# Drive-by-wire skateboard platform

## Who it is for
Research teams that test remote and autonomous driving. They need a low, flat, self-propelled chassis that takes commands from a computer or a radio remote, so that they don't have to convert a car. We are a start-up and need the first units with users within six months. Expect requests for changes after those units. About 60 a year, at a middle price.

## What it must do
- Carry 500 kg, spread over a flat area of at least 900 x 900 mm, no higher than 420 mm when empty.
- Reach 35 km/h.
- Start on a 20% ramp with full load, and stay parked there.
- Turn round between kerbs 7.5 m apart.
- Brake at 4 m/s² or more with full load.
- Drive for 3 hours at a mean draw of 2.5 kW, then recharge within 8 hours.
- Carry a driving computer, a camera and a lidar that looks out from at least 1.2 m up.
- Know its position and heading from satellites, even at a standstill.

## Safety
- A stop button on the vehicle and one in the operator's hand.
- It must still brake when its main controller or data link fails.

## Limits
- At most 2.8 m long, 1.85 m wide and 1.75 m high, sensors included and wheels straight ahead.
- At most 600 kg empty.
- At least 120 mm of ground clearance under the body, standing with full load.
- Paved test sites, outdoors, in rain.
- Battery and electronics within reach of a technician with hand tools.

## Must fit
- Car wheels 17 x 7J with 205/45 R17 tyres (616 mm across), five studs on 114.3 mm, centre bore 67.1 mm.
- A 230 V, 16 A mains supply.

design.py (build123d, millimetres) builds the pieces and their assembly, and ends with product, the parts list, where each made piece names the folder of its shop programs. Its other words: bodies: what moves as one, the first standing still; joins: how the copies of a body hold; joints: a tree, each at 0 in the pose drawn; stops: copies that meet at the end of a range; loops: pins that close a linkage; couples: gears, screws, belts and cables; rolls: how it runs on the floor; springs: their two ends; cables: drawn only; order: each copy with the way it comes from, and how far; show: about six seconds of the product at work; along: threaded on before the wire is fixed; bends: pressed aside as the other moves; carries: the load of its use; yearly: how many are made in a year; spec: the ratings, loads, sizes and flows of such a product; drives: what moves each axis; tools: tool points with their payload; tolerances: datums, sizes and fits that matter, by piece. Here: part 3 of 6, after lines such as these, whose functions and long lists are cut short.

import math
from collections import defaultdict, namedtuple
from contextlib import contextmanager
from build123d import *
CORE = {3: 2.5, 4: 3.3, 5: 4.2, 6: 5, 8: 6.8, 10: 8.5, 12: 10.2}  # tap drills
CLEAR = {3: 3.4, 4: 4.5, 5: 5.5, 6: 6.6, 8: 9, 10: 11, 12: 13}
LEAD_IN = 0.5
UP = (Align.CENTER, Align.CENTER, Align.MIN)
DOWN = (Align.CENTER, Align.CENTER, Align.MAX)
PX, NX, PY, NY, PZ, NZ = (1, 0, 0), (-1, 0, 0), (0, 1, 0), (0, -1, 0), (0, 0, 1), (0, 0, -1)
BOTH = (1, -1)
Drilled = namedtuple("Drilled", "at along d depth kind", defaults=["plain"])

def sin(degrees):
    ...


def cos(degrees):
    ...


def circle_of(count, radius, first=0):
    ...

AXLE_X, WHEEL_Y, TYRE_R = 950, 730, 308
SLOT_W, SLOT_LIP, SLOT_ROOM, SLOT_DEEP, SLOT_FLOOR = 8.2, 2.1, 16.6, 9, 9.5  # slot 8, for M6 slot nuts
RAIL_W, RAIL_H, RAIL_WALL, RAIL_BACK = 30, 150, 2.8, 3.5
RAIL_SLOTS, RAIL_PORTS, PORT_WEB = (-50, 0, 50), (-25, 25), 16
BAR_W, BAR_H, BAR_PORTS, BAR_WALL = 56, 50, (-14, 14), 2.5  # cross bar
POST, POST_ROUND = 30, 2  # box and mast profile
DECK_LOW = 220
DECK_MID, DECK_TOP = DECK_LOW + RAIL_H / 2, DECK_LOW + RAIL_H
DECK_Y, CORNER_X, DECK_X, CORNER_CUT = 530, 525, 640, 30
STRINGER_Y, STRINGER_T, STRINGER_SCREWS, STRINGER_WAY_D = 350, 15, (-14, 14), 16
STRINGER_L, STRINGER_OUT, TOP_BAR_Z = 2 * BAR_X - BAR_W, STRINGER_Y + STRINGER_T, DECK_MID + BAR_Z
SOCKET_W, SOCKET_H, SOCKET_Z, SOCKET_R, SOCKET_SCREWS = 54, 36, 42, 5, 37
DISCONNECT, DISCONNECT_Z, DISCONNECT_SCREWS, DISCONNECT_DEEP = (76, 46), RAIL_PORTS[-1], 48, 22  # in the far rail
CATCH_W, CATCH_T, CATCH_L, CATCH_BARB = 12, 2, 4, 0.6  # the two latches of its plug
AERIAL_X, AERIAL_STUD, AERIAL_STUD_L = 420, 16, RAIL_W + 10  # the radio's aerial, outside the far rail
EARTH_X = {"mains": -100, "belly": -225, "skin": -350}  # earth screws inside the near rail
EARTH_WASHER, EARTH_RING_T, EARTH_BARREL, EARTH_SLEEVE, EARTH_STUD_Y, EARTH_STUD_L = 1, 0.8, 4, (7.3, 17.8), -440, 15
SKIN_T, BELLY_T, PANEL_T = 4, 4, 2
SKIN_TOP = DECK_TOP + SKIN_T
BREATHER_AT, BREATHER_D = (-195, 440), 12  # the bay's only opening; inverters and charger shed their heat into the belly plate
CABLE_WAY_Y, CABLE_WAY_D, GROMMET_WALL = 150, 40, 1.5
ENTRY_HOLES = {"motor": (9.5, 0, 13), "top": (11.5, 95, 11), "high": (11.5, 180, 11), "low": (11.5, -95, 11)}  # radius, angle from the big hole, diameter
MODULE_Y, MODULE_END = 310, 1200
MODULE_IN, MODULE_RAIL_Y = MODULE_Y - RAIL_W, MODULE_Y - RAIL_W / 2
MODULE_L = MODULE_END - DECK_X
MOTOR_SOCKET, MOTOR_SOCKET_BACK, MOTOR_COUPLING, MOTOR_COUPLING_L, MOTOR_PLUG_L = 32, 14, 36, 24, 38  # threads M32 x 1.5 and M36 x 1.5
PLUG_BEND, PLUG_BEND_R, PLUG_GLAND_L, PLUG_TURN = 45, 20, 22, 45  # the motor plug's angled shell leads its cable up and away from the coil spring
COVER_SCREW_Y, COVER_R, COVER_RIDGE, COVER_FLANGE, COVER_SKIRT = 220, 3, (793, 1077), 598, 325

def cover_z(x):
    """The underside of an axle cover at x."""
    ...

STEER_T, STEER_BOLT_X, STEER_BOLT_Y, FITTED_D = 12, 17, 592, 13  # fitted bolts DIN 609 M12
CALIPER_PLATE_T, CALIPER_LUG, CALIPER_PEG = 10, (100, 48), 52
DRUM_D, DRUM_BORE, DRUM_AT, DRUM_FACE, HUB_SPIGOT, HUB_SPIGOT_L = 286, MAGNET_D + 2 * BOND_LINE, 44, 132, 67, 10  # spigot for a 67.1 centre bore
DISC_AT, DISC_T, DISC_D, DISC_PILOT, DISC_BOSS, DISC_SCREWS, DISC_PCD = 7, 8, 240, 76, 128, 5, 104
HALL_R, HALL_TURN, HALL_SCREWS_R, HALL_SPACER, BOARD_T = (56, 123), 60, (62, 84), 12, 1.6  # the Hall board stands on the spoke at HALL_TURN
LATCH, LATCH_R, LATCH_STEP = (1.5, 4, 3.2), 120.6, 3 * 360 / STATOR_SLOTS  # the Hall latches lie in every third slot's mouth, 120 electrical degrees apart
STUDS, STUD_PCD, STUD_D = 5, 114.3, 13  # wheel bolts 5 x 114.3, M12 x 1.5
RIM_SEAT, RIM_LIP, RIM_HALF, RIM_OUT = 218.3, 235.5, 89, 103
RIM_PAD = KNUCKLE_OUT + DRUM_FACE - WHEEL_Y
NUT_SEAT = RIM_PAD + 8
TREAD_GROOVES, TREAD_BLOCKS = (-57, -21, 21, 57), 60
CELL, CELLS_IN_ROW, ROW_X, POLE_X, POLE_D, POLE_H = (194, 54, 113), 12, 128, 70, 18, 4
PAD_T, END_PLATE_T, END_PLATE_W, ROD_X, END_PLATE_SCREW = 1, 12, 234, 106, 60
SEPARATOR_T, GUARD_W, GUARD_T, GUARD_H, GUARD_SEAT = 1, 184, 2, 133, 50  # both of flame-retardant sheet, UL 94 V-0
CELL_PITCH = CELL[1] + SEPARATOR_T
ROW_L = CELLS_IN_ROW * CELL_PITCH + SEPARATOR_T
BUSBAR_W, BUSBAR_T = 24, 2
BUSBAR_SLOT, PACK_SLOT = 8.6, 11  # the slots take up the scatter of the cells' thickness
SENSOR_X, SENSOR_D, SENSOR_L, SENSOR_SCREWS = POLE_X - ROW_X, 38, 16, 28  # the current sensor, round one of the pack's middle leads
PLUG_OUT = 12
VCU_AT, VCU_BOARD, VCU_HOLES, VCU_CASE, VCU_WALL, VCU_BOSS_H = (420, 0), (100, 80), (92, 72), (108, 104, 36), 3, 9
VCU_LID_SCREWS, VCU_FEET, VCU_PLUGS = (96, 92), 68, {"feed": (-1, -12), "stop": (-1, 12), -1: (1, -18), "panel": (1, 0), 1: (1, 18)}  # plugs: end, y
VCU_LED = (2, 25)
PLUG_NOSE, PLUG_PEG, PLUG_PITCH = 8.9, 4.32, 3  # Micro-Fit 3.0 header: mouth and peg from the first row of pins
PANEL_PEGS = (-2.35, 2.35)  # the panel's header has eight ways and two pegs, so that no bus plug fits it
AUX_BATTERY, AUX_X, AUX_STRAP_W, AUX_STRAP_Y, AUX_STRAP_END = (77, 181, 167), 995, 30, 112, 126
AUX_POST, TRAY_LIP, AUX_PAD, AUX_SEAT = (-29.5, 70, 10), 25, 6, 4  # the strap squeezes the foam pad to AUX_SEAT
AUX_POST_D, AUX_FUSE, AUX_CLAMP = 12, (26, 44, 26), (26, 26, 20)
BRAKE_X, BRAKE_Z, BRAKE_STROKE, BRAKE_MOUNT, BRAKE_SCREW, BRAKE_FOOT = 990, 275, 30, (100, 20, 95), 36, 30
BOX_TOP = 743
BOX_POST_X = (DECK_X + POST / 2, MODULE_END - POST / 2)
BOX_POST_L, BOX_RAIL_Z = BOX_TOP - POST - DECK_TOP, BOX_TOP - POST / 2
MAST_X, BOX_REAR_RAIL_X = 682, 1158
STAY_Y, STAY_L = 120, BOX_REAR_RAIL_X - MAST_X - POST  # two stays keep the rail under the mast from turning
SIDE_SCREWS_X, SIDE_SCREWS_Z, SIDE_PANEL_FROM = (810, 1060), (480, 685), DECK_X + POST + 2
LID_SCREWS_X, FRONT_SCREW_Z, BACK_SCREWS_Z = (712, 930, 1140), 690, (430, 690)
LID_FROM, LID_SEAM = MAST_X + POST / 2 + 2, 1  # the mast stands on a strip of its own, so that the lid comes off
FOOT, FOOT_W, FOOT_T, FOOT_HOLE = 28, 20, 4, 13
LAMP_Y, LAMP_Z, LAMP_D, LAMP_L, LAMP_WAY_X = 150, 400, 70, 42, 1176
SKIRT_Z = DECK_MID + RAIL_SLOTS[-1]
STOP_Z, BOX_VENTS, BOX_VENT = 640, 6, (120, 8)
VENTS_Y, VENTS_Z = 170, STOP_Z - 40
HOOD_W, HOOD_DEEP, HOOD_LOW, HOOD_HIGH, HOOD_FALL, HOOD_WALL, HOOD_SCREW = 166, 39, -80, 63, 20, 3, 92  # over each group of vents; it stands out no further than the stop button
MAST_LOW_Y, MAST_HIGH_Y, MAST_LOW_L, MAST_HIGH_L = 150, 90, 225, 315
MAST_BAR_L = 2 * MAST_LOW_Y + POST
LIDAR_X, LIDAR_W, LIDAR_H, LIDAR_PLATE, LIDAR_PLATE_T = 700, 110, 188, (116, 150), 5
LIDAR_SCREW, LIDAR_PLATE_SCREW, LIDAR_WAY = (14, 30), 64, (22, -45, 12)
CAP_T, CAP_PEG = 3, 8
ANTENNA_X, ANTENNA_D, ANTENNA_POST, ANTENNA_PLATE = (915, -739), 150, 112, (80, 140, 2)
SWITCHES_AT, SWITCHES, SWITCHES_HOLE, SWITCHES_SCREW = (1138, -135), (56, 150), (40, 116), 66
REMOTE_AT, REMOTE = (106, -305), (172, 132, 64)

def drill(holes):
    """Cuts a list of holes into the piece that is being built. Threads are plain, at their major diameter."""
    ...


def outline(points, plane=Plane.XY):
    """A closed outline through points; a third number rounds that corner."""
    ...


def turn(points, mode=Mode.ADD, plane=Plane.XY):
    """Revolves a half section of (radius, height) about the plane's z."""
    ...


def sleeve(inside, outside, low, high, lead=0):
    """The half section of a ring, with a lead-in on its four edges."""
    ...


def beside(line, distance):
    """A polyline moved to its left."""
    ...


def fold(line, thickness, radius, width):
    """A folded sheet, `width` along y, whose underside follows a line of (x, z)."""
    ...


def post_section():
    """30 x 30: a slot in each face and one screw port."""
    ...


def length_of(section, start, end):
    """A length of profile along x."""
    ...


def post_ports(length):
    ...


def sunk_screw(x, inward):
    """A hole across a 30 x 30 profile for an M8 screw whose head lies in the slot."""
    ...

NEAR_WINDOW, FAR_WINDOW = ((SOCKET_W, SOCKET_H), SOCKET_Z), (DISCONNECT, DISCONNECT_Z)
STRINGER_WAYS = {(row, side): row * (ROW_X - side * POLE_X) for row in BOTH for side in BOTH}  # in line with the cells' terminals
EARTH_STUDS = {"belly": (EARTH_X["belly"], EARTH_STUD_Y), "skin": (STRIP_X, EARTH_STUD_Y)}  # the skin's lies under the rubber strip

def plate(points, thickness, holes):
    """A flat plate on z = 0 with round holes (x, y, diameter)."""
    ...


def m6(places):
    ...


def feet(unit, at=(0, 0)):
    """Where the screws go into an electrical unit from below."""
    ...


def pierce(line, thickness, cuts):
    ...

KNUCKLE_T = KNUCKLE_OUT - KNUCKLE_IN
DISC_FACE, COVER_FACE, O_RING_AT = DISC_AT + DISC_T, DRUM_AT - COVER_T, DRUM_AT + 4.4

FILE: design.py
def make_hall_latch():
    """It stands on its three legs on the board; x points to the magnets."""
    with BuildPart() as latch:
        with GridLocations(0, 1.27, 1, 3):
            Box(0.4, 0.4, HALL_SPACER + 1, align=UP)
        with Locations((0, 0, HALL_SPACER + 1)):
            Box(*LATCH, align=UP)
    return latch.part


def ring(inside, outside, length):
    with BuildPart() as part:
        turn(sleeve(inside, outside, 0, length))
    return part.part


def make_motor_socket():
    """It goes through the module rail, whose outer face is z = 0; its keyed contacts are left out."""
    r, coupling, back = MOTOR_SOCKET / 2, MOTOR_COUPLING / 2, -RAIL_W - MOTOR_SOCKET_BACK
    with BuildPart() as socket:
        turn([(0, back), (r - 1, back), (r, back + 1), (r, 0), (r + 6, 0), (r + 6, 4), (coupling, 4), (coupling, MOTOR_COUPLING_L), (0, MOTOR_COUPLING_L)])
    return socket.part


PLUG_GLAND = Pos(PLUG_BEND_R, 0, MOTOR_PLUG_L) * Rot(0, PLUG_BEND, 0) * Pos(-PLUG_BEND_R, 0, 0)


def make_motor_plug():
    """Coupling nut, angled shell and cable gland. The socket's key sets the way the shell points; the nut that turns on it is drawn in one with it."""
    coupling, shell = MOTOR_COUPLING / 2, 16
    with BuildPart() as plug:
        turn([(coupling, 6), (coupling + 4, 6), (coupling + 4, 34), (shell, MOTOR_PLUG_L), (0, MOTOR_PLUG_L), (0, MOTOR_COUPLING_L), (coupling, MOTOR_COUPLING_L)])
        with BuildSketch(Plane.XY.offset(MOTOR_PLUG_L)):
            Circle(shell)
        revolve(axis=Axis((PLUG_BEND_R, 0, MOTOR_PLUG_L), PY), revolution_arc=PLUG_BEND)
        turn([(0, 0), (shell, 0), (shell, PLUG_GLAND_L - 8), (10, PLUG_GLAND_L), (0, PLUG_GLAND_L)], plane=Plane(PLUG_GLAND))
    return plug.part


def inner_ring(size):
    turn(sleeve(size[0], size[0] + 0.32 * (size[1] - size[0]), 0, size[2], 0.3))


def outer_ring(size):
    """With the balls and seals."""
    r, out, w = size[0] / 2 + 0.16 * (size[1] - size[0]) + 0.03, size[1] / 2, size[2]
    rim = out - 0.14 * (size[1] - size[0])
    turn([(r, 0.4), (rim, 0.4), (rim, 0), (out - 0.5, 0), (out, 0.5), (out, w - 0.5), (out - 0.5, w), (rim, w), (rim, w - 0.4), (r, w - 0.4)])


def bearing(race, size):
    with BuildPart() as part:
        race(size)
    return part.part


def key(size):
    with BuildPart() as part:
        with BuildSketch():
            SlotOverall(size[2], size[0])
        extrude(amount=size[1])
    return part.part


def make_brake_disc():
    with BuildPart() as disc:
        turn(sleeve(DISC_PILOT, DISC_D, 0, DISC_T, LEAD_IN))
        drill([Drilled((x, y, 0), PZ, CLEAR[8], DISC_T) for x, y in circle_of(DISC_SCREWS, DISC_PCD / 2)])
    return disc.part


CALIPER_HOLES = [Drilled((CALIPER_LUG[0], s * CALIPER_LUG[1], -KNUCKLE_T), PZ, 10, 20) for s in BOTH]


def caliper(pod):
    """Over the disc at +x; `pod`: the length of the cylinder or parking motor on its inner side."""
    extrude(outline([(80, -62, 8), (122, -62, 10), (148, -26, 20), (148, 26, 20), (122, 62, 10), (80, 62, 8)], Plane.XY.offset(-KNUCKLE_T)), amount=KNUCKLE_T + COVER_FACE - 6)
    turn(sleeve(100, DISC_D + 6, DISC_AT - 0.4, DISC_FACE + 0.4), Mode.SUBTRACT)
    turn([(0, -KNUCKLE_T), (23, -KNUCKLE_T), (23, -KNUCKLE_T - pod + 4), (19, -KNUCKLE_T - pod), (0, -KNUCKLE_T - pod)], plane=Plane((112, 0, 0)))
    drill(CALIPER_HOLES)


def make_brake_caliper():
    with BuildPart() as part:
        caliper(24)
    return part.part


def make_parking_caliper():
    with BuildPart() as part:
        caliper(48)
    return part.part


def make_wheel_stud():
    knurl = STUD_D / 2 + 0.04  # the knurl's crests are 13.3 across and cut their way; sealant goes under the head
    with BuildPart() as stud:
        turn([(0, -4), (10, -4), (10, 0), (knurl, 0), (knurl, 19), (6, 20), (6, 41), (5, 42), (0, 42)])
    return stud.part


def make_wheel_nut():
    with BuildPart() as nut:
        turn([(0, 0), (7.25, 0), (11, 6.5), (11, 8), (9, 8), (9, 25, 5), (0, 25)])
        with BuildSketch(Plane.XY.offset(8)):
            RegularPolygon(9.5, 6, major_radius=False)
        extrude(amount=11)
        drill([Drilled((0, 0, 0), PZ, 12, 20)])
    return nut.part


# ================================================================ wheel: z is the axle, 0 in the tyre's middle, +z outward
def make_rim():
    seat, lip, half, out = RIM_SEAT, RIM_LIP, RIM_HALF, RIM_OUT
    with BuildPart() as spokes:
        turn([(20, RIM_PAD), (74, RIM_PAD), (86, RIM_PAD + 8), (seat - 3, half - 14), (seat - 3, out - 5), (150, half + 2, 300), (60, RIM_PAD + 25), (20, RIM_PAD + 25)])
        with BuildSketch() as star:
            Circle(74)
            for k in range(STUDS):
                for s in BOTH:
                    arm = [(40, -7), (95, 5), (seat, 60), (seat - 4, 71), (92, 19), (40, 9)]
                    add(outline([(x, s * y) for x, y in arm]).rotate(Axis.Z, (k + 0.5) * 360 / STUDS))
        extrude(amount=2 * out, mode=Mode.INTERSECT)
    with BuildPart() as rim:
        turn([(seat, half), (lip, half), (lip, out - 2), (lip - 2, out), (lip - 7, out), (seat + 2, out - 6), (seat - 6, out - 8), (seat - 6, 68), (195, 58), (195, 18), (208, -2), (208, -66), (seat - 5, -70),
              (seat - 5, 6 - out), (lip - 6, -out), (lip, 2 - out), (lip, -half), (seat, -half), (seat, -66), (213, -62), (213, 0), (200, 20), (200, 55), (seat, 65)])
        add(spokes.part)
        turn([(0, RIM_PAD), (HUB_SPIGOT / 2 + 0.05, RIM_PAD), (HUB_SPIGOT / 2 + 0.05, RIM_PAD + 13), (0, RIM_PAD + 13)], Mode.SUBTRACT)
        turn([(0, RIM_PAD + 13), (31, RIM_PAD + 13), (31, RIM_PAD + 27), (27, RIM_PAD + 29), (0, RIM_PAD + 30)])  # centre cap
        turn([(0, -2), (5, -2), (5, 12), (4, 12), (4, 26), (0, 26)], plane=Plane((203, 22, 62), z_dir=(-1, 0, 2)))  # valve
        for x, y in circle_of(STUDS, STUD_PCD / 2):
            turn([(0, RIM_PAD), (7.25, RIM_PAD), (7.25, NUT_SEAT), (11, NUT_SEAT + 6.5), (15, NUT_SEAT + 6.5), (15, out), (0, out)], Mode.SUBTRACT, Plane((x, y, 0)))
    return rim.part


def make_tyre():
    r = TYRE_R
    side = [(RIM_SEAT, RIM_HALF - 16), (RIM_SEAT, RIM_HALF), (RIM_LIP + 0.5, RIM_HALF), (RIM_LIP + 1.5, 100), (266, 107, 70), (r - 3, 98, 22), (r, 64)]
    inside = [(r - 16, 84, 20), (266, 97, 50), (RIM_LIP + 4, RIM_HALF - 10)]
    tread = [p for z in TREAD_GROOVES[::-1] for p in ((r, z + 4.5), (r - 7, z + 3.5), (r - 7, z - 3.5), (r, z - 4.5))]
    mirrored = lambda points: [(p[0], -p[1], *p[2:]) for p in points[::-1]]
    with BuildPart() as tyre:
        turn(side + tread + mirrored(side) + mirrored(inside) + inside)
        cuts = []
        for s in BOTH:  # grooves across both shoulders
            groove = Solid.extrude(outline([(r + 1, s * 68), (r - 4, s * 68), (r - 7, s * 88), (r - 20, s * 102), (r + 1, s * 104)], Plane.XZ), (0, 3.5, 0))
            cuts += [groove.rotate(Axis.Z, (k + 0.25 * s) * 360 / TREAD_BLOCKS) for k in range(TREAD_BLOCKS)]
        for k, (a, b) in enumerate(zip(TREAD_GROOVES, TREAD_GROOVES[1:])):  # slanted sipes across the three ribs
            sipe = Solid.extrude(outline([(-6, a), (-4, a), (6, b), (4, b)], Plane.YZ.offset(r - 4)), (5, 0, 0))
            cuts += [sipe.rotate(Axis.Z, (n + 0.5 * k) * 360 / TREAD_BLOCKS) for n in range(TREAD_BLOCKS)]
        add(cuts, mode=Mode.SUBTRACT)
    return tyre.part


# ================================================================ battery
CELL_HOLES = [Drilled((s * POLE_X, 0, CELL[2] + POLE_H), NZ, 6, 10) for s in BOTH]


def make_cell():
    with BuildPart() as cell:
        Box(*CELL, align=UP)
        with Locations(*[(s * POLE_X, 0, CELL[2]) for s in BOTH]):
            Cylinder(POLE_D / 2, POLE_H, align=UP)
        drill(CELL_HOLES)
    return cell.part


def make_cell_pad():
    with BuildPart() as pad:
        Box(CELL[0] + 6, ROW_L - 1, PAD_T, align=UP)
    return pad.part


def make_busbar():
    with BuildPart() as busbar:
        with BuildSketch():
            RectangleRounded(BUSBAR_W, CELL_PITCH + BUSBAR_W, 4)
            with GridLocations(0, CELL_PITCH, 1, 2):
                SlotOverall(BUSBAR_SLOT, CLEAR[6], rotation=90, mode=Mode.SUBTRACT)
        extrude(amount=BUSBAR_T)
    return busbar.part


def make_cable_lug():
    with BuildPart() as lug:
        with BuildSketch():
            with Locations((0, 8)):
                SlotOverall(34, 18, rotation=90)
        extrude(amount=BUSBAR_T)
        turn([(0, 16), (7, 16), (7, 38), (0, 38)], plane=Plane((0, 0, 7), z_dir=PY))
        drill([Drilled((0, 0, 0), PZ, CLEAR[6], BUSBAR_T)])
    return lug.part


def make_earth_terminal():
    with BuildPart() as terminal:
        with BuildSketch():
            Circle(9.5 / 2)
            Rectangle(EARTH_SLEEVE[0] - 0.2, 0.85 * EARTH_BARREL, align=(Align.MIN, Align.CENTER))
            Circle(5.3 / 2, mode=Mode.SUBTRACT)
        extrude(amount=EARTH_RING_T)
        turn(sleeve(EARTH_BARREL - 2 * EARTH_RING_T, EARTH_BARREL, EARTH_SLEEVE[0] - 0.8, EARTH_SLEEVE[0] + 4), plane=Plane((0, 0, EARTH_BARREL / 2), z_dir=PX))
    return terminal.part


def make_earth_terminal_sleeve():
    with BuildPart() as cover:
        turn(sleeve(EARTH_BARREL + 0.06, 4.9, *EARTH_SLEEVE), plane=Plane((0, 0, EARTH_BARREL / 2), z_dir=PX))
        fillet(cover.edges().filter_by(GeomType.CIRCLE).group_by(Axis.X)[-1].sort_by(SortBy.RADIUS)[-1], 0.2)
    return cover.part


ROD_Z = PAD_T + CELL[2] / 2
END_PLATE_HOLES = [Drilled((s * END_PLATE_SCREW, 0, END_PLATE_T / 2), PY, 6, 15, "tapped") for s in BOTH]
END_PLATE_HOLES += [Drilled((s * ROD_X, ROD_Z, 0), PZ, CLEAR[8], END_PLATE_T) for s in BOTH] + [Drilled((0, GUARD_H, END_PLATE_T / 2), NY, 6, 15, "tapped")]
GUARD_SCREWS = [(0, s * (ROW_L + END_PLATE_T) / 2) for s in BOTH]

def end_plate_corners(low=0):
    """Its ears take the rods and pass under the centre bar; its raised middle carries the terminal guard."""
    w, cell, h, seat = END_PLATE_W / 2, CELL[0] / 2 + 1, PAD_T + CELL[2], GUARD_SEAT / 2
    half = [(w, low), (w, ROD_Z + 18, 6), (cell, ROD_Z + 37, 6), (cell, h, 3), (seat, h, 3), (seat, GUARD_H, 3)]
    return half + [(-p[0], *p[1:]) for p in half[::-1]]


def end_plate_outline():
    return outline(end_plate_corners())


def make_cell_separator():
    """One between every two cans and at each end plate; it hangs on the rods."""
    with BuildPart() as separator:
        plate(end_plate_corners(PAD_T), SEPARATOR_T, [(s * ROD_X, ROD_Z, CLEAR[8]) for s in BOTH])
    return separator.part


def make_terminal_guard():
    """Covers a row's busbars and lugs."""
    w, l = GUARD_W / 2, ROW_L / 2 + END_PLATE_T + 3
    with BuildPart() as guard:
        plate([(-w, -l, 6), (w, -l, 6), (w, l, 6), (-w, l, 6)], GUARD_T, m6(GUARD_SCREWS))
    return guard.part


def make_current_sensor():
    with BuildPart() as sensor:
        with BuildSketch():
            SlotOverall(2 * SENSOR_SCREWS + 14, 20)
        extrude(amount=2)
        Cylinder(SENSOR_D / 2, SENSOR_L, align=UP)
        drill([Drilled((0, 0, 0), PZ, STRINGER_WAY_D, SENSOR_L)] + [Drilled((s * SENSOR_SCREWS, 0, 0), PZ, CLEAR[5], 2) for s in BOTH])
    return sensor.part


def make_end_plate():
    with BuildPart() as end:
        extrude(end_plate_outline(), amount=END_PLATE_T)
        drill(END_PLATE_HOLES)
    return end.part


# ================================================================ electrics
def unit_holes(unit):
    return [Drilled((x, y, 0), PZ, 6, 12) for x, y in feet(unit)]


def socket_of(unit, name):
    """The plane on the case from which that socket stands out."""
    way, a, b, _ = unit.sockets[name]
    return Plane((a, b, unit.h) if way == PZ else (way[0] * unit.l / 2, a, b) if way[0] else (a, way[1] * unit.w / 2, b), z_dir=way)


def cased(unit, fins=0):
    """A bought unit in its case, with keyed sockets and tapped feet."""
    with BuildPart() as case:
        with BuildSketch():
            RectangleRounded(unit.l, unit.w, 5)
        extrude(amount=unit.h)
        if fins:
            with Locations((0, 0, unit.h)):
                with GridLocations(0, (unit.w - 16) / fins, 1, fins):
                    Box(unit.l, (unit.w - 16) / fins - 4, 10, align=DOWN, mode=Mode.SUBTRACT)
        for name, (*_, cable) in unit.sockets.items():
            with BuildSketch(socket_of(unit, name).offset(-11)):
                Circle(cable / 2 + 2)
                Rectangle(cable / 2 + 3, 2, align=(Align.MIN, Align.CENTER))
            extrude(amount=11 + PLUG_OUT)
        drill(unit_holes(unit))
    return case.part


def grommet(hole, wall):
    """Lines a cable way; its flange lies on z = 0."""
    r = hole / 2
    with BuildPart() as liner:
        turn([(r - GROMMET_WALL, 2, 0.8), (r + 3, 2, 1), (r + 3, 0), (r, 0), (r, -wall), (r - GROMMET_WALL, -wall)])
    return liner.part


def make_cable_entry():
    """A sleeve with a membrane that closes on each cable pushed through it; its holes are drawn at their widest."""
    with BuildPart() as entry:
        add(grommet(CABLE_WAY_D, RAIL_W))
        Cylinder(CABLE_WAY_D / 2 - GROMMET_WALL / 2, 3, align=DOWN)
        drill([Drilled((r * cos(angle), r * sin(angle), 0), NZ, d, 3) for r, angle, d in ENTRY_HOLES.values()])
    return entry.part


def rail_socket(window, screws, deep):
    """Fills the window in a side rail from inside, where its flange seals; z points into the deck, x along the rail."""
    (w, h), height = window
    with BuildPart() as socket:
        with BuildSketch():
            RectangleRounded(w - 0.6, h - 0.6, SOCKET_R)
        extrude(amount=RAIL_W - 2, both=True)
        with BuildSketch():
            RectangleRounded(2 * screws + 14, h + 12, 4)
        extrude(amount=4)
        with Locations((0, 0, 2 - RAIL_W)):
            Box(w - 10, h - 10, deep, align=UP, mode=Mode.SUBTRACT)
        drill([Drilled((s * screws, RAIL_PORTS[-1] - height, 0), PZ, CLEAR[4], 4) for s in BOTH])
    return socket.part


def make_service_disconnect():
    with BuildPart() as socket:
        add(rail_socket(FAR_WINDOW, DISCONNECT_SCREWS, DISCONNECT_DEEP))
        with Locations((0, 0, 2 - RAIL_W + DISCONNECT_DEEP)):
            Box(DISCONNECT[0] - 8, CATCH_W + 2, CATCH_L + 0.1, align=DOWN, mode=Mode.SUBTRACT)
    return socket.part


def make_service_plug():
    """It bridges the middle of the pack; two latches keep it in until it is pulled by its handle."""
    (w, h), face = DISCONNECT, 2 - RAIL_W
    side, tip = (w - 10.2) / 2, face + DISCONNECT_DEEP
    with BuildPart() as plug:
        with Locations((0, 0, face)):
            Box(2 * (side - 2 * CATCH_T), h - 10.2, DISCONNECT_DEEP, align=UP)
        latch = [(side - CATCH_T, face), (side, face), (side, tip - CATCH_L), (side + CATCH_BARB, tip - CATCH_L + CATCH_BARB / 2), (side - 0.5, tip - 0.5), (side - CATCH_T, tip - 0.5)]
        extrude([outline([(s * x, z) for x, z in latch], Plane.XZ) for s in BOTH], amount=CATCH_W / 2, both=True)
        with BuildSketch(Plane.XY.offset(face)):
            RectangleRounded(w - 4, h - 4, 4)
        extrude(amount=-14)
        with BuildSketch(Plane.XZ):
            with Locations((0, face - 20)):
                RectangleRounded(w - 8, 36, 8)
                RectangleRounded(w - 20, 24, 3, mode=Mode.SUBTRACT)
        extrude(amount=6, both=True)
    return plug.part


def make_radio_aerial():
    r = AERIAL_STUD / 2
    with BuildPart() as aerial:
        turn([(0, -AERIAL_STUD_L), (r, -AERIAL_STUD_L), (r, 0), (27, 0), (27, 8, 3), (20, 26, 8), (0, 26)])
    return aerial.part


def make_breather():
    r = BREATHER_D / 2
    with BuildPart() as breather:
        turn([(0, -12), (r, -12), (r, 0), (9, 0), (9, 7, 2), (0, 7)])
    return breather.part


def make_earth_stud():
    with BuildPart() as stud:
        turn([(0, 0), (2.5, 0), (2.5, EARTH_STUD_L - 0.6), (1.9, EARTH_STUD_L), (0, EARTH_STUD_L)])
    return stud.part


def four(size):
    return [(a * size[0] / 2, b * size[1] / 2) for a in BOTH for b in BOTH]


VCU_PORT = (56, 18)


def make_controller_case():
    l, w, h = VCU_CASE
    with BuildPart() as case:
        with BuildSketch():
            RectangleRounded(l, w, 6)
        extrude(amount=h)
        with BuildSketch():
            SlotOverall(2 * VCU_FEET + 20, 24, rotation=90)
        extrude(amount=4)
        with BuildSketch(Plane.XY.offset(VCU_WALL)):
            RectangleRounded(l - 2 * VCU_WALL, w - 2 * VCU_WALL, 3)
            with Locations(*four(VCU_LID_SCREWS)):
                Circle(4.5, mode=Mode.SUBTRACT)
        extrude(amount=h, mode=Mode.SUBTRACT)
        with Locations((0, 0, VCU_BOSS_H + 1)):
            Box(l, *VCU_PORT, align=UP, mode=Mode.SUBTRACT)  # the plugs go in at both ends
        with Locations(*four(VCU_HOLES)):
            Cylinder(3.5, VCU_BOSS_H, align=UP)
        drill([Drilled((x, y, VCU_BOSS_H), NZ, 2.3, VCU_BOSS_H) for x, y in four(VCU_HOLES)] + [Drilled((x, y, h), NZ, 2.3, 10) for x, y in four(VCU_LID_SCREWS)]
              + [Drilled((0, s * VCU_FEET, 0), PZ, CLEAR[6], 4) for s in BOTH])
    return case.part


def make_controller_lid():
    l, w = VCU_CASE[0] / 2, VCU_CASE[1] / 2
    with BuildPart() as lid:
        plate([(-l, -w, 6), (l, -w, 6), (l, w, 6), (-l, w, 6)], PANEL_T, [(x, y, CLEAR[3]) for x, y in four(VCU_LID_SCREWS)] + [(*VCU_LED, 6)])
    return lid.part


def controller_outline():
    l, w = VCU_BOARD[0] / 2, VCU_BOARD[1] / 2
    return [(-l, -w, 2), (l, -w, 2), (l, w, 2), (-l, w, 2)]


def make_controller_board():
    with BuildPart() as board:
        pegs = [(end * (VCU_BOARD[0] / 2 - PLUG_NOSE + PLUG_PEG), y + peg, 3) for name, (end, y) in VCU_PLUGS.items() for peg in (PANEL_PEGS if name == "panel" else [0])]
        plate(controller_outline(), BOARD_T, [(x, y, 3.2) for x, y in four(VCU_HOLES)] + pegs)
    return board.part


def make_auxiliary_battery():
    with BuildPart() as battery:
        Box(*AUX_BATTERY, align=UP)
        with Locations(*[(AUX_POST[0], s * AUX_POST[1], AUX_BATTERY[2]) for s in BOTH]):
            Cylinder(AUX_POST_D / 2, AUX_POST[2], align=UP)
    return battery.part


def post_clamp(size):
    """Clamps on a post, whose top is z = 0."""
    with BuildPart() as clamp:
        with Locations((0, 0, 1 - AUX_POST[2])):
            Box(*size, align=UP)
        Cylinder(AUX_POST_D / 2, AUX_POST[2], align=DOWN, mode=Mode.SUBTRACT)
    return clamp.part


AUX_HALF = AUX_BATTERY[1] / 2 + 2
AUX_STRAP_LINE = [(-AUX_STRAP_END, 0), (-AUX_HALF, 0), (-AUX_HALF, AUX_SEAT + AUX_BATTERY[2]), (AUX_HALF, AUX_SEAT + AUX_BATTERY[2]), (AUX_HALF, 0), (AUX_STRAP_END, 0)]
AUX_STRAP_CUTS = [(0, -AUX_STRAP_Y, 0, CLEAR[6]), (4, AUX_STRAP_Y, 0, CLEAR[6])]
TRAY_HALF = AUX_BATTERY[0] / 2 + PANEL_T + 0.4
TRAY_LINE = [(-TRAY_HALF, TRAY_LIP), (-TRAY_HALF, 0), (TRAY_HALF, 0), (TRAY_HALF, TRAY_LIP)]
TRAY_CUTS = [(1, 0, s * AUX_STRAP_Y, CLEAR[6]) for s in BOTH]


def make_battery_tray():
    with BuildPart() as tray:
        fold(TRAY_LINE, PANEL_T, PANEL_T, 2 * AUX_STRAP_END)
        pierce(TRAY_LINE, PANEL_T, TRAY_CUTS)
    return tray.part


def make_battery_pad():
    with BuildPart() as pad:
        Box(AUX_BATTERY[0] - 6, AUX_BATTERY[1] - 6, AUX_PAD, align=UP)
    return pad.part


def make_battery_strap():
    with BuildPart() as strap:
        fold(AUX_STRAP_LINE, PANEL_T, PANEL_T, AUX_STRAP_W)
        pierce(AUX_STRAP_LINE, PANEL_T, AUX_STRAP_CUTS)
    return strap.part


# The brake unit's z runs from the electric cylinder to the master cylinder, 0 in the middle of their mount; y is up.
BRAKE_LOW, BRAKE_FACE, BRAKE_FLANGE = DECK_LOW - BRAKE_Z, BRAKE_MOUNT[1] / 2, 10
BRAKE_MOUNT_HOLES = [Drilled((s * BRAKE_FOOT, BRAKE_LOW, 0), PY, 6, 15, "tapped") for s in BOTH] + [Drilled((s * BRAKE_SCREW, 0, -BRAKE_FACE), PZ, CLEAR[8], 2 * BRAKE_FACE) for s in BOTH]
BRAKE_ACTUATOR_HOLES = [Drilled((s * BRAKE_SCREW, 0, -BRAKE_FACE), NZ, 8, 16) for s in BOTH]


def brake_mount_blank():
    w, top = BRAKE_MOUNT[0] / 2, BRAKE_LOW + BRAKE_MOUNT[2]
    with BuildSketch() as blank:
        add(outline([(-w, BRAKE_LOW), (w, BRAKE_LOW), (w, top, 20), (-w, top, 20)]))
        Circle(16, mode=Mode.SUBTRACT)
    return blank.face()


def make_brake_mount():
    with BuildPart() as mount:
        extrude(brake_mount_blank(), amount=BRAKE_FACE, both=True)
        drill(BRAKE_MOUNT_HOLES)
    return mount.part


def make_brake_actuator():
    f = -BRAKE_FACE
    with BuildPart() as case:
        turn([(8.05, f), (45, f), (45, f - 24), (36, f - 30), (36, f - 170), (30, f - 178), (0, f - 178), (0, f - 70), (8.05, f - 70)])
        drill(BRAKE_ACTUATOR_HOLES)
    return case.part


def make_brake_push_rod():
    f = -BRAKE_FACE
    with BuildPart() as rod:
        turn([(0, f - 70), (8, f - 70), (8, BRAKE_FACE), (4, BRAKE_FACE), (4, BRAKE_FACE + 12), (0, BRAKE_FACE + 12)])
    return rod.part


def make_master_cylinder():
    f = BRAKE_FACE
    with BuildPart() as body:
        with BuildSketch(Plane.XY.offset(f)):
            SlotOverall(2 * BRAKE_SCREW + 24, 44)
        extrude(amount=BRAKE_FLANGE)
        turn([(0, f), (20, f), (20, f + 130), (14, f + 136), (0, f + 136)])
        with Locations((0, 24, f + 70)):
            Box(22, 12, 80)
        drill([Drilled((0, 0, f), PZ, 22.2, 70 + BRAKE_STROKE)] + [Drilled((s * BRAKE_SCREW, 0, f), PZ, CLEAR[8], BRAKE_FLANGE) for s in BOTH])
    return body.part


def make_master_piston():
    with BuildPart() as piston:
        turn([(4, BRAKE_FACE), (11.06, BRAKE_FACE), (11.06, BRAKE_FACE + 70), (0, BRAKE_FACE + 70), (0, BRAKE_FACE + 15), (4, BRAKE_FACE + 15)])
    return piston.part


def make_brake_reservoir():
    with BuildPart() as tank:
        with BuildSketch(Plane((0, 30, BRAKE_FACE + 72), x_dir=PX, z_dir=PY)):
            RectangleRounded(46, 96, 12)
        extrude(amount=55)
        turn([(0, 55), (17, 55), (17, 70), (0, 70)], plane=Plane((0, 30, BRAKE_FACE + 72), z_dir=PY))
    return tank.part


def make_lamp():
    """z along its beam, 0 on the cover's skirt; x up, 0 at its screw."""
    rise = LAMP_Z - SKIRT_Z
    with BuildPart() as lamp:
        turn([(0, 0), (LAMP_D / 2 - 10, 0), (LAMP_D / 2, 12), (LAMP_D / 2, LAMP_L - 2), (LAMP_D / 2 - 2, LAMP_L), (LAMP_D / 2 - 6, LAMP_L), (LAMP_D / 2 - 6, LAMP_L - 4), (0, LAMP_L - 4)], plane=Plane((rise, 0, 0)))
        extrude(outline([(-10, -12, 6), (rise - 20, -12), (rise - 20, 12), (-10, 12, 6)]), amount=2)
        with Locations((rise - LAMP_D / 2 - 2, 0, 0)):
            Box(16, 24, 24, align=UP)
        drill([Drilled((0, 0, 0), PZ, CLEAR[6], 2)])
    return lamp.part


def make_lamp_lens():
    with BuildPart() as lens:
        with Locations((LAMP_Z - SKIRT_Z, 0, LAMP_L - 4)):
            Cylinder(LAMP_D / 2 - 6, 3, align=UP)
    return lens.part


def make_switch_panel():
    with BuildPart() as panel:
        with BuildSketch():
            RectangleRounded(*SWITCHES, 5)
        extrude(amount=3)
        with BuildSketch():
            RectangleRounded(SWITCHES_HOLE[0] - 1, SWITCHES_HOLE[1] - 1, 3)
        extrude(amount=-28)
        with Locations((0, 0, 3)):
            with GridLocations(0, 38, 1, 3):
                Cylinder(14, 10, align=UP)
        drill([Drilled((0, s * SWITCHES_SCREW, 0), PZ, 3.8, 3) for s in BOTH])
    return panel.part


def make_stop_button_body():
    with BuildPart() as body:
        turn([(0, -13), (11, -13), (11, 0), (14.75, 0), (14.75, 11), (0, 11)])
    return body.part


def make_stop_button_head():
    with BuildPart() as head:
        turn([(0, 11), (9, 11), (9, 20), (20, 20, 1.5), (20, 39, 9), (0, 39)])
    return head.part


STOP_DEEP = 47


def make_stop_button_contacts():
    with BuildPart() as contacts:
        with Locations((0, 0, -13)):
            Box(29.5, 29.5, 6, align=DOWN)
            Box(20, 38, STOP_DEEP - 13, align=DOWN)
    return contacts.part


def make_stop_button_nut():
    with BuildPart() as nut:
        turn(sleeve(22, 29, -PANEL_T - 6, -PANEL_T))
    return nut.part


# ================================================================ box and mast
def post(length, holes):
    with BuildPart() as part:
        length_of(post_section(), -length / 2, length / 2)
        drill(holes)
    return part.part


BOX_X = (DECK_X + MODULE_END) / 2
BOX_POST_HOLES = post_ports(BOX_POST_L)
BOX_RAIL_HOLES = [hole for x in BOX_POST_X for hole in sunk_screw(x - BOX_X, NZ)] + [hole for x in (MAST_X, BOX_REAR_RAIL_X) for hole in sunk_screw(x - BOX_X, PY)]
BOX_CROSS_HOLES = post_ports(2 * MODULE_IN) + [hole for s in BOTH for hole in sunk_screw(s * MAST_LOW_Y, PZ) + sunk_screw(s * STAY_Y, PY)]
BOX_STAY_HOLES = post_ports(STAY_L)
MAST_FOOT_HOLES = [Drilled((s * MAST_LOW_Y, 0, POST / 2), NZ, CLEAR[8], POST) for s in BOTH]
MAST_POST_HOLES = post_ports(MAST_LOW_L)
MAST_BAR_HOLES = [hole for s in BOTH for hole in sunk_screw(s * MAST_LOW_Y, NZ) + sunk_screw(s * MAST_HIGH_Y, PZ)]
MAST_UPRIGHT_HOLES = post_ports(MAST_HIGH_L)
MAST_HEAD_L = 2 * MAST_HIGH_Y + POST
MAST_HEAD_HOLES = [hole for s in BOTH for hole in sunk_screw(s * MAST_HIGH_Y, NZ)]


def make_box_post():
    return post(BOX_POST_L, BOX_POST_HOLES)


def make_box_side_rail():
    return post(MODULE_L, BOX_RAIL_HOLES)


def make_box_cross_rail():
    return post(2 * MODULE_IN, BOX_CROSS_HOLES)


def make_box_stay():
    return post(STAY_L, BOX_STAY_HOLES)


def make_mast_foot():
    return post(MAST_BAR_L, MAST_FOOT_HOLES)


def make_mast_post():
    return post(MAST_LOW_L, MAST_POST_HOLES)


def make_mast_bar():
    return post(MAST_BAR_L, MAST_BAR_HOLES)


def make_mast_upright():
    return post(MAST_HIGH_L, MAST_UPRIGHT_HOLES)


def make_mast_head():
    return post(MAST_HEAD_L, MAST_HEAD_HOLES)


SIDE_SCREWS = [(x, BOX_RAIL_Z) for x in SIDE_SCREWS_X] + [(BOX_POST_X[1], z) for z in SIDE_SCREWS_Z]
FRONT_SCREWS = [(s * MODULE_RAIL_Y, FRONT_SCREW_Z) for s in BOTH]
FOOT_UPRIGHT_SCREWS = [(s * MODULE_RAIL_Y, SKIN_TOP + FOOT_HOLE + 2) for s in BOTH]
BACK_SCREWS = [(s * MODULE_RAIL_Y, z) for s in BOTH for z in BACK_SCREWS_Z] + [(s * LAMP_Y, SKIRT_Z) for s in BOTH]
HOOD_SCREWS = [(a * VENTS_Y + b * HOOD_SCREW, VENTS_Z) for a in BOTH for b in BOTH]
LID_SCREWS = [(x, s * MODULE_RAIL_Y) for s in BOTH for x in LID_SCREWS_X]
STRIP_SCREWS = [(MAST_X, s * MODULE_RAIL_Y) for s in BOTH]
MAST_WAY, MAST_WAY_D = (654, -258), 22


def make_box_side_panel():
    """Its lower edge follows the axle cover and clears the pivot bracket."""
    edge = [(x, cover_z(x) + PANEL_T + 1.5) for x in (SIDE_PANEL_FROM, *COVER_RIDGE)]
    with BuildPart() as panel:
        plate([*edge, (COVER_RIDGE[1], DECK_TOP + 1), (MODULE_END, DECK_TOP + 1), (MODULE_END, BOX_TOP), (SIDE_PANEL_FROM, BOX_TOP)], PANEL_T, m6(SIDE_SCREWS))
    return panel.part


def make_box_front_panel():
    with BuildPart() as panel:
        plate([(-MODULE_Y, SKIN_TOP), (MODULE_Y, SKIN_TOP), (MODULE_Y, BOX_TOP), (-MODULE_Y, BOX_TOP)], PANEL_T, m6(FRONT_SCREWS + FOOT_UPRIGHT_SCREWS))
    return panel.part


def make_box_back_panel():
    w = MODULE_Y + PANEL_T
    with BuildPart() as panel:
        plate([(-w, COVER_SKIRT, 3), (w, COVER_SKIRT, 3), (w, BOX_TOP), (-w, BOX_TOP)], PANEL_T, m6(BACK_SCREWS + HOOD_SCREWS) + [(0, STOP_Z, 22.3)])
        with BuildSketch():
            with Locations(*[(s * VENTS_Y, VENTS_Z) for s in BOTH]):
                with GridLocations(0, 2.5 * BOX_VENT[1], 1, BOX_VENTS):
                    SlotOverall(*BOX_VENT)
        extrude(amount=PANEL_T, mode=Mode.SUBTRACT)
    return panel.part


def make_vent_hood():
    """Its back lies on the panel, z = 0, with sealant along its top and sides; y is up, 0 at the vents' middle, and its foot is open."""
    w, ear = HOOD_W / 2, HOOD_SCREW + 8
    side = lambda y, z: outline([(HOOD_LOW + y, z), (HOOD_HIGH + y, z), (HOOD_HIGH - HOOD_FALL + y, HOOD_DEEP + z, 6), (HOOD_LOW + y, HOOD_DEEP + z)], Plane.YZ)
    with BuildPart() as hood:
        plate([(-ear, -20, 8), (ear, -20, 8), (ear, 20, 8), (-ear, 20, 8)], HOOD_WALL, m6([(s * HOOD_SCREW, 0) for s in BOTH]))
        extrude(side(0, 0), amount=w, both=True)
        extrude(side(-2, -HOOD_WALL), amount=w - HOOD_WALL, both=True, mode=Mode.SUBTRACT)
    return hood.part


def make_box_lid():
    b, w = MODULE_END + PANEL_T, MODULE_Y + PANEL_T
    with BuildPart() as lid:
        plate([(LID_FROM, -w), (b, -w, 3), (b, w, 3), (LID_FROM, w)], PANEL_T, m6(LID_SCREWS))
    return lid.part


def make_mast_strip():
    a, b, w = DECK_X - PANEL_T, LID_FROM - LID_SEAM, MODULE_Y + PANEL_T
    with BuildPart() as strip:
        plate([(a, -w, 3), (b, -w), (b, w), (a, w, 3)], PANEL_T, m6(STRIP_SCREWS) + [(MAST_X, s * MAST_LOW_Y, CLEAR[8]) for s in BOTH] + [(*MAST_WAY, MAST_WAY_D)])
    return strip.part


def make_profile_cap():
    """Its peg is pressed into the profile's port."""
    r = CORE[8] / 2 + 0.03
    with BuildPart() as cap:
        with BuildSketch():
            RectangleRounded(POST, POST, POST_ROUND)
        extrude(amount=CAP_T)
        chamfer(cap.edges().group_by(Axis.Z)[-1], 1)
        turn([(0, 0), (r, 0), (r, 1 - CAP_PEG), (r - 0.7, -CAP_PEG), (0, -CAP_PEG)])
    return cap.part


def make_corner_bracket():
    """Its upright's back is x = 0, its foot lies on z = 0."""
    with BuildPart() as bracket:
        extrude(outline([(0, 0), (FOOT, 0), (FOOT, FOOT_T), (FOOT_T, FOOT), (0, FOOT)], Plane.XZ), amount=FOOT_W / 2, both=True)
        with Locations((FOOT_T, 0, FOOT_T)):
            Box(FOOT, FOOT_W - 5, FOOT, align=(Align.MIN, Align.CENTER, Align.MIN), mode=Mode.SUBTRACT)
        drill([Drilled((FOOT_HOLE, 0, 0), PZ, CLEAR[6], FOOT_T), Drilled((0, 0, FOOT_HOLE + 2), PX, CLEAR[6], FOOT_T)])
    return bracket.part


LIDAR_HOLES = [Drilled((LIDAR_SCREW[0], s * LIDAR_SCREW[1], 0), PZ, 6, 12) for s in BOTH]
CAMERA_X = 48
LIDAR_PLATE_HOLES = [(MAST_X - LIDAR_X, s * LIDAR_PLATE_SCREW) for s in BOTH] + [hole.at[:2] for hole in LIDAR_HOLES] + [(CAMERA_X, s * LIDAR_PLATE_SCREW) for s in BOTH]


def make_lidar_plate():
    l, w = LIDAR_PLATE[0] / 2, LIDAR_PLATE[1] / 2
    with BuildPart() as top:
        plate([(-l, -w, 6), (l, -w, 6), (l, w, 6), (-l, w, 6)], LIDAR_PLATE_T, m6(LIDAR_PLATE_HOLES) + [LIDAR_WAY])
    return top.part


def make_lidar():
    with BuildPart() as lidar:
        with BuildSketch():
            RectangleRounded(LIDAR_W, LIDAR_W, 14)
        extrude(amount=LIDAR_H)
        fillet(lidar.edges().group_by(Axis.Z)[-1], 4)
        drill(LIDAR_HOLES)
    return lidar.part


CAMERA_HOLES = [Drilled((0, s * LIDAR_PLATE_SCREW, 0), NZ, 6, 10) for s in BOTH]


def make_camera():
    """Hangs under the lidar's plate and looks along +x."""
    with BuildPart() as camera:
        Box(18, 2 * LIDAR_PLATE_SCREW + 16, 14, align=DOWN)
        Box(30, 40, 62, align=DOWN)
        turn([(0, 0), (13, 0), (13, 30), (10, 30), (10, 28), (0, 28)], plane=Plane((0, 0, -44), z_dir=PX))
        drill(CAMERA_HOLES)
    return camera.part


def make_cable_tie():
    """Round a mast upright and the leads on its +x side."""
    r = POST / 2
    band = lambda t: outline([(-r - t, -r - t, 2 + t), (r + t, -r - t, 2 + t), (r + 7 + t, -7 - t / 2, 3 + t), (r + 7 + t, 7 + t / 2, 3 + t), (r + t, r + t, 2 + t), (-r - t, r + t, 2 + t)])
    with BuildPart() as tie:
        extrude(band(1.2), amount=4.8)
        with Locations((0, -r - 3, 0)):
            Box(7, 5, 4.8, align=UP)
        extrude(band(0), amount=4.8, mode=Mode.SUBTRACT)
    return tie.part


def make_antenna_plate():
    l, w = ANTENNA_PLATE[0] / 2, ANTENNA_PLATE[1] / 2
    with BuildPart() as steel:
        extrude(outline([(-l, -w, 3), (l, -w, 3), (l, w, 3), (-l, w, 3)]), amount=ANTENNA_PLATE[2])
    return steel.part


def make_antenna_foot():
    with BuildPart() as foot:
        turn([(0, 0), (40, 0), (40, 10, 4), (14, 20), (7, 24), (7, ANTENNA_POST - 14), (7.94, ANTENNA_POST - 14), (7.94, ANTENNA_POST), (0, ANTENNA_POST)])  # stud 5/8-11 UNC
    return foot.part


def make_antenna():
    r = ANTENNA_D / 2
    with BuildPart() as antenna:
        turn([(7.94, -14), (16, -14), (22, 0), (r - 4, 5), (r, 9, 2), (r - 6, 17, 8), (r / 2, 30, 90), (0, 30), (0, 2), (7.94, 2)])
    return antenna.part


# ================================================================ remote: it lies on the deck with its front toward -y
def make_remote_housing():
    l, w, h = REMOTE
    with BuildPart() as housing:
        extrude(outline([(-l / 2 + 8, -w / 2, 10), (l / 2 - 8, -w / 2, 10), (l / 2 + 14, 0, 20), (l / 2 + 8, w / 2, 14), (-l / 2 - 8, w / 2, 14), (-l / 2 - 14, 0, 20)]), amount=h)
        fillet(housing.edges().group_by(Axis.Z)[-1], 5)
        for s in BOTH:  # the two grips that guard the sticks
            with BuildSketch(Plane((s * (l / 2 + 9), 10, h + 28), x_dir=(s * 0.55, -0.84, 0), z_dir=(s * 0.72, 0.47, -0.5)), mode=Mode.PRIVATE) as grip:
                RectangleRounded(122, 108, 44)
                RectangleRounded(76, 62, 26, mode=Mode.SUBTRACT)
            loop = extrude(grip.sketch, amount=10, both=True, mode=Mode.PRIVATE).solid()
            add(loop.fillet(7, [e for e in loop.edges() if abs(e.length - 20) > 0.01]))
        with Locations((0, 0, h)):
            Box(l - 36, w - 24, 4, mode=Mode.SUBTRACT)
            Box(l - 36, w - 24, 90, align=UP, mode=Mode.SUBTRACT)
    return housing.part


REMOTE_FACE = REMOTE[2]
REMOTE_SCREEN = Plane((8, 36, REMOTE_FACE + 42), x_dir=PX, z_dir=(0, -cos(25), sin(25)))


def make_remote_panel():
    l, w, h = REMOTE
    with BuildPart() as panel:
        with Locations((0, 0, h)):
            Box(l - 36, w - 24, 2, align=DOWN)
        for s in BOTH:  # sticks
            turn([(0, 0), (16, 0), (13, 8), (5, 16), (5, 26), (9, 30), (9, 42, 4), (0, 42)], plane=Plane((s * 48, -12, h)))
        with Locations((8, 36, h)):
            Box(60, 14, 20, align=UP)
        with BuildSketch(REMOTE_SCREEN):
            RectangleRounded(86, 64, 5)
        extrude(amount=-14)
    return panel.part


def make_remote_screen():
    with BuildPart() as screen:
        with BuildSketch(REMOTE_SCREEN):
            Rectangle(68, 46)
        extrude(amount=1)
    return screen.part


def make_remote_stop():
    with BuildPart() as stop:
        turn([(0, 0), (9, 0), (9, 10), (15, 10), (15, 22, 6), (0, 22)])
    return stop.part


def make_remote_toggle():
    with BuildPart() as toggle:
        turn([(0, 0), (6, 0), (6, 5), (2.5, 6), (3.5, 20, 2), (0, 20)])
    return toggle.part


def strap_loop(points):
    """Webbing that stands on its edge, from the housing's side and back to it."""
    line = [p[:2] for p in points]
    inner = [(*p, q[2] - 1) if len(q) > 2 else p for p, q in zip(beside(line, 1), points)]
    outer = [(*p, q[2] + 1) if len(q) > 2 else p for p, q in zip(beside(line, -1), points)]
    extrude(outline(outer + inner[::-1]), amount=34)


def make_remote_strap():
    l, w, _ = REMOTE
    with BuildPart() as strap:
        strap_loop([(-60, w / 2 + 1), (-l / 2 - 80, w / 2 + 1, 50), (-l / 2 - 158, -10, 34), (-l / 2 - 90, -w / 2 - 1, 40), (-l / 2 + 24, -w / 2 - 1)])
        strap_loop([(l / 2 - 10, -w / 2 - 8), (l / 2 - 10, -w / 2 - 62, 18), (l / 2 + 36, -w / 2 - 62, 18), (l / 2 + 40, -w / 2 - 4, 20), (l / 2 + 168, 30, 26), (l / 2 + 100, w / 2 + 30, 40), (l / 2, w / 2 + 1, 40), (-60, w / 2 + 1)])
    return strap.part


# ================================================================ standard fasteners: the origin is on the face that bears on the work
def socket_head(d, length, head, hexagon):
    with BuildPart() as screw:
        turn([(0, -length), (d / 2 - 0.5, -length), (d / 2, 0.5 - length), *head])
        with BuildSketch(Plane.XY.offset(head[-1][1])):
            RegularPolygon(hexagon / 2, 6, major_radius=False)
        extrude(amount=-0.42 * d, mode=Mode.SUBTRACT)
    return screw.part


KEY_SIZE = {3: 3, 4: 3, 5: 4, 6: 5, 8: 6, 10: 8, 12: 10}


def cap_screw(d, length):
    r = {4: 3.5, 5: 4.25, 6: 5, 8: 6.5, 10: 8, 12: 9}[d]
    return socket_head(d, length, [(d / 2, 0), (r, 0), (r, 0.9 * d), (r - 0.1 * d, d), (0, d)], KEY_SIZE[d])


def button_screw(d, length):
    r, h = 0.875 * d, 0.55 * d
    return socket_head(d, length, [(d / 2, 0), (r, 0), (r, 0.15 * h), (0.82 * r, 0.6 * h), (0.48 * r, h), (0, h)], KEY_SIZE[d] - 1)


def countersunk_screw(d, length):
    return socket_head(d, length, [(d / 2, -0.62 * d), (1.12 * d, 0), (0, 0)], KEY_SIZE[d] - 1)


def tapping_screw(d, length):
    with BuildPart() as screw:
        turn([(0, -length), (0.3, -length), (d / 2, 0.8 * d - length), (d / 2, 0), (0.95 * d, 0), (0.95 * d, 0.48 * d), (0.62 * d, 0.83 * d), (0, 0.83 * d)])
    return screw.part


def hex_nut(d, flats, height, collar=0, flange=0):
    with BuildPart() as nut:
        with BuildSketch():
            RegularPolygon(flats / 2, 6, major_radius=False)
        extrude(amount=height)
        if collar:
            Cylinder(0.46 * flats, height + collar, align=UP)
        if flange:
            turn([(0, 0), (flange / 2, 0), (flange / 2, 1.6), (flats / 2, 3.4), (0, 3.4)])
        if d:
            Cylinder(d / 2, height + collar, align=UP, mode=Mode.SUBTRACT)
    return nut.part


def flange_bolt(d, length):
    with BuildPart() as bolt:
        add(hex_nut(0, 1.5 * d, 0.92 * d, flange=2.23 * d))
        turn([(0, 0), (0, -length), (d / 2 - 1, -length), (d / 2, 1.5 - length), (d / 2, 0)])
    return bolt.part


def make_fitted_bolt():
    with BuildPart() as bolt:
        add(hex_nut(0, 18, 7.5))
        turn([(0, 0), (0, -50), (5, -50), (6, -49), (6, -30), (FITTED_D / 2, -29), (FITTED_D / 2, 0)])
    return bolt.part


def spring_pin(d, length):
    with BuildPart() as pin:
        Cylinder(d / 2, length, align=DOWN)
        chamfer(pin.edges().filter_by(GeomType.CIRCLE), 0.225 * d, 0.09 * d)
        Cylinder(0.31 * d, length, align=DOWN, mode=Mode.SUBTRACT)
        Box(0.12 * d, d, length, align=(Align.CENTER, Align.MAX, Align.MAX), mode=Mode.SUBTRACT)
    return pin.part


def make_slot_nut():
    """Its sprung ball presses on the slot's floor and keeps it where it is put."""
    ball = 1.75
    with BuildPart() as nut:
        extrude(outline([(-6.75, 0), (-6.75, -4), (-4.35, -6.4), (4.35, -6.4), (6.75, -4), (6.75, 0), (3.9, 0), (3.9, 1.2), (-3.9, 1.2), (-3.9, 0)], Plane.YZ.offset(-8)), amount=22, dir=PX)
        with Locations((11.5, 0, SLOT_LIP - SLOT_DEEP + ball)):
            Sphere(ball)
        Cylinder(3, 14, mode=Mode.SUBTRACT)
    return nut.part


CELL_ROD_L = ROW_L + 2 * END_PLATE_T + 28


def make_cell_rod():
    with BuildPart() as rod:
        Cylinder(4, CELL_ROD_L, align=DOWN)
    return rod.part


# ================================================================ where each copy stands, in the order of assembly
PLACES, BODIES, STEPS = defaultdict(list), {"frame": []}, [[]]
JOINS, JOINTS, LOOPS, STOPS, COUPLES, SPRINGS, BENDS, DRIVES, WHEELS = [], [], [], [], [], [], [], [], []
BUTTON = {length: f"Button screw M6 x {length}, thread lock" for length in (10, 12, 14, 16)}
TUBES = {}  # by quarter: the rack tube on which the inner ball joint stops


class Quarter:
    """Carries a point or a direction from the quarter at +x, +y to this one."""

    def __init__(self, sx=1, sy=1):
        self.sx, self.sy = sx, sy
        self.end = "B" if sx > 0 else "A"
        self.name = f"{self.end} {'far' if sy > 0 else 'near'}"

    def __call__(self, *point):
        x, y, z = point[0] if len(point) == 1 else point
        return (self.sx * x, self.sy * y, z)

    def seat(self, at, z=PZ, x=None):
        """A piece that is round, or the same on both sides of its xz plane."""
        return Plane(self(at), z_dir=self(z), x_dir=x and self(x)).location

    def lay(self, at, x, y, thickness=0):
        """A piece that is turned over for the other side; `at` lies in its middle plane."""
        z = Vector(self(x)).cross(Vector(self(y))).normalized()
        return Plane(Vector(self(at)) - z * thickness / 2, x_dir=self(x), z_dir=z).location


WHOLE = Quarter()
ENDS = [Quarter(1, 1), Quarter(-1, -1)]
FRONT, REAR = ENDS
QUARTERS = [Quarter(sx, sy) for sx in BOTH for sy in (-1, 1)]


def new_copy(name, place, body="frame"):
    PLACES[name].append(place)
    copy = f"{name}-{len(PLACES[name])}"
    BODIES.setdefault(body, []).append(copy)
    return copy


def way_in(come, travel):
    """`come` is a direction, or a list of moves from the place outward."""
    return {"path": [list(move) for move in come]} if isinstance(come, list) else {"from": list(come), "travel": travel}


def put_unit(parts, come, travel=300):
    """One step: parts are (piece, place) or (piece, place, body)."""
    copies = [new_copy(*part) for part in parts]
    STEPS[-1].append({"put": copies, **way_in(come, travel)})
    return copies


def put(name, place, come=PZ, body="frame", travel=300):
    return put_unit([(name, place, body)], come, travel)[0]


def fasten(name, q, points, out, body="frame", travel=90):
    """Screws or nuts that bear on the work at `points` and come from `out`."""
    return put_unit([(name, q.seat(point, out), body) for point in points], q(out), travel)


def slot_nuts(q, points, out, along):
    """Nuts under `points` of a profile's face, slid in from its end."""
    put_unit([("Slot nut", q.seat(Vector(point) - Vector(out) * SLOT_LIP, out, along)) for point in points], q(along), 1000)


def line_ways(name, q, points, out, wall):
    for liner in fasten(name, q, points, out):
        join(liner, wall, "press")


@contextmanager
def group(name, come, travel=600):
    """What is built aside, and then goes in as one."""
    STEPS.append([])
    yield
    steps = STEPS.pop()
    STEPS[-1] += [{"group": name, "steps": steps}, {"put": [f"@{name}"], **way_in(come, travel)}]


def join(a, b, how):
    JOINS.append([a, b, how])


def joint(name, kind, on, moves, at, axis, **more):
    JOINTS.append({"name": name, "type": kind, "on": on, "moves": moves, "at": list(at), "axis": list(axis), **more})


def lifted(points, z):
    return [(x, y, z) for x, y in points]


def put_earth(seat, fastener):
    """A ring terminal on a washer, its lead along the seat's x, under a screw or a nut."""
    come = tuple(Plane(seat).z_dir)
    put("Earth washer", seat, come, travel=40)
    put_unit([(part, seat * Pos(0, 0, EARTH_WASHER)) for part in ("Earth terminal", "Earth terminal sleeve")], come, 40)
    put(fastener, seat * Pos(0, 0, EARTH_WASHER + EARTH_RING_T), come, travel=40)


RAIL_EARTHS = {name: WHOLE.seat((EARTH_X[name], RAIL_W - DECK_Y, DECK_MID + RAIL_PORTS[-1]), PY, way) for name, way in (("mains", PX), ("belly", NZ), ("skin", PZ))}
SHEET_EARTHS = {"belly": WHOLE.seat((*EARTH_STUDS["belly"], DECK_LOW), PZ, NY), "skin": WHOLE.seat((*EARTH_STUDS["skin"], DECK_TOP), NZ, PY)}


def put_earth_stud(name, sheet, thickness):
    """It is clinched into the sheet's bare hole."""
    seat = SHEET_EARTHS[name]
    join(put("Earth stud", seat * Pos(0, 0, -thickness), tuple(-Plane(seat).z_dir)), sheet, "press")
    put_earth(seat, "Earth nut")


def build_deck_support():
    with group("deck support", PZ):
        put("Centre bar", WHOLE.seat((0, 0, TOP_BAR_Z), PZ, PY))
        for s in BOTH:
            q = Quarter(1, s)
            with group(f"stringer {'far' if s > 0 else 'near'}", q(PY)):
                stringer = put("Stringer", Pos(0, s * (STRINGER_Y + STRINGER_T / 2), TOP_BAR_Z))
                line_ways("Stringer grommet", q, [(x, STRINGER_Y, TOP_BAR_Z) for (_, side), x in STRINGER_WAYS.items() if s > 0 or side > 0], NY, stringer)
            fasten("Centre bar screw, thread lock", q, [(w, STRINGER_OUT, TOP_BAR_Z) for w in BAR_PORTS], PY)
        put("Current sensor", WHOLE.seat((SENSOR_X, STRINGER_OUT, TOP_BAR_Z), PY, PX), PY)
        fasten("Sensor screw, thread lock", WHOLE, [(SENSOR_X + s * SENSOR_SCREWS, STRINGER_OUT + 2, TOP_BAR_Z) for s in BOTH], PY)
    for end in ENDS:
        fasten("Cross bar screw, thread lock", end, [(STRINGER_L / 2 + BAR_WALL, s * (STRINGER_Y + STRINGER_T / 2), TOP_BAR_Z + h) for s in BOTH for h in STRINGER_SCREWS], PX)
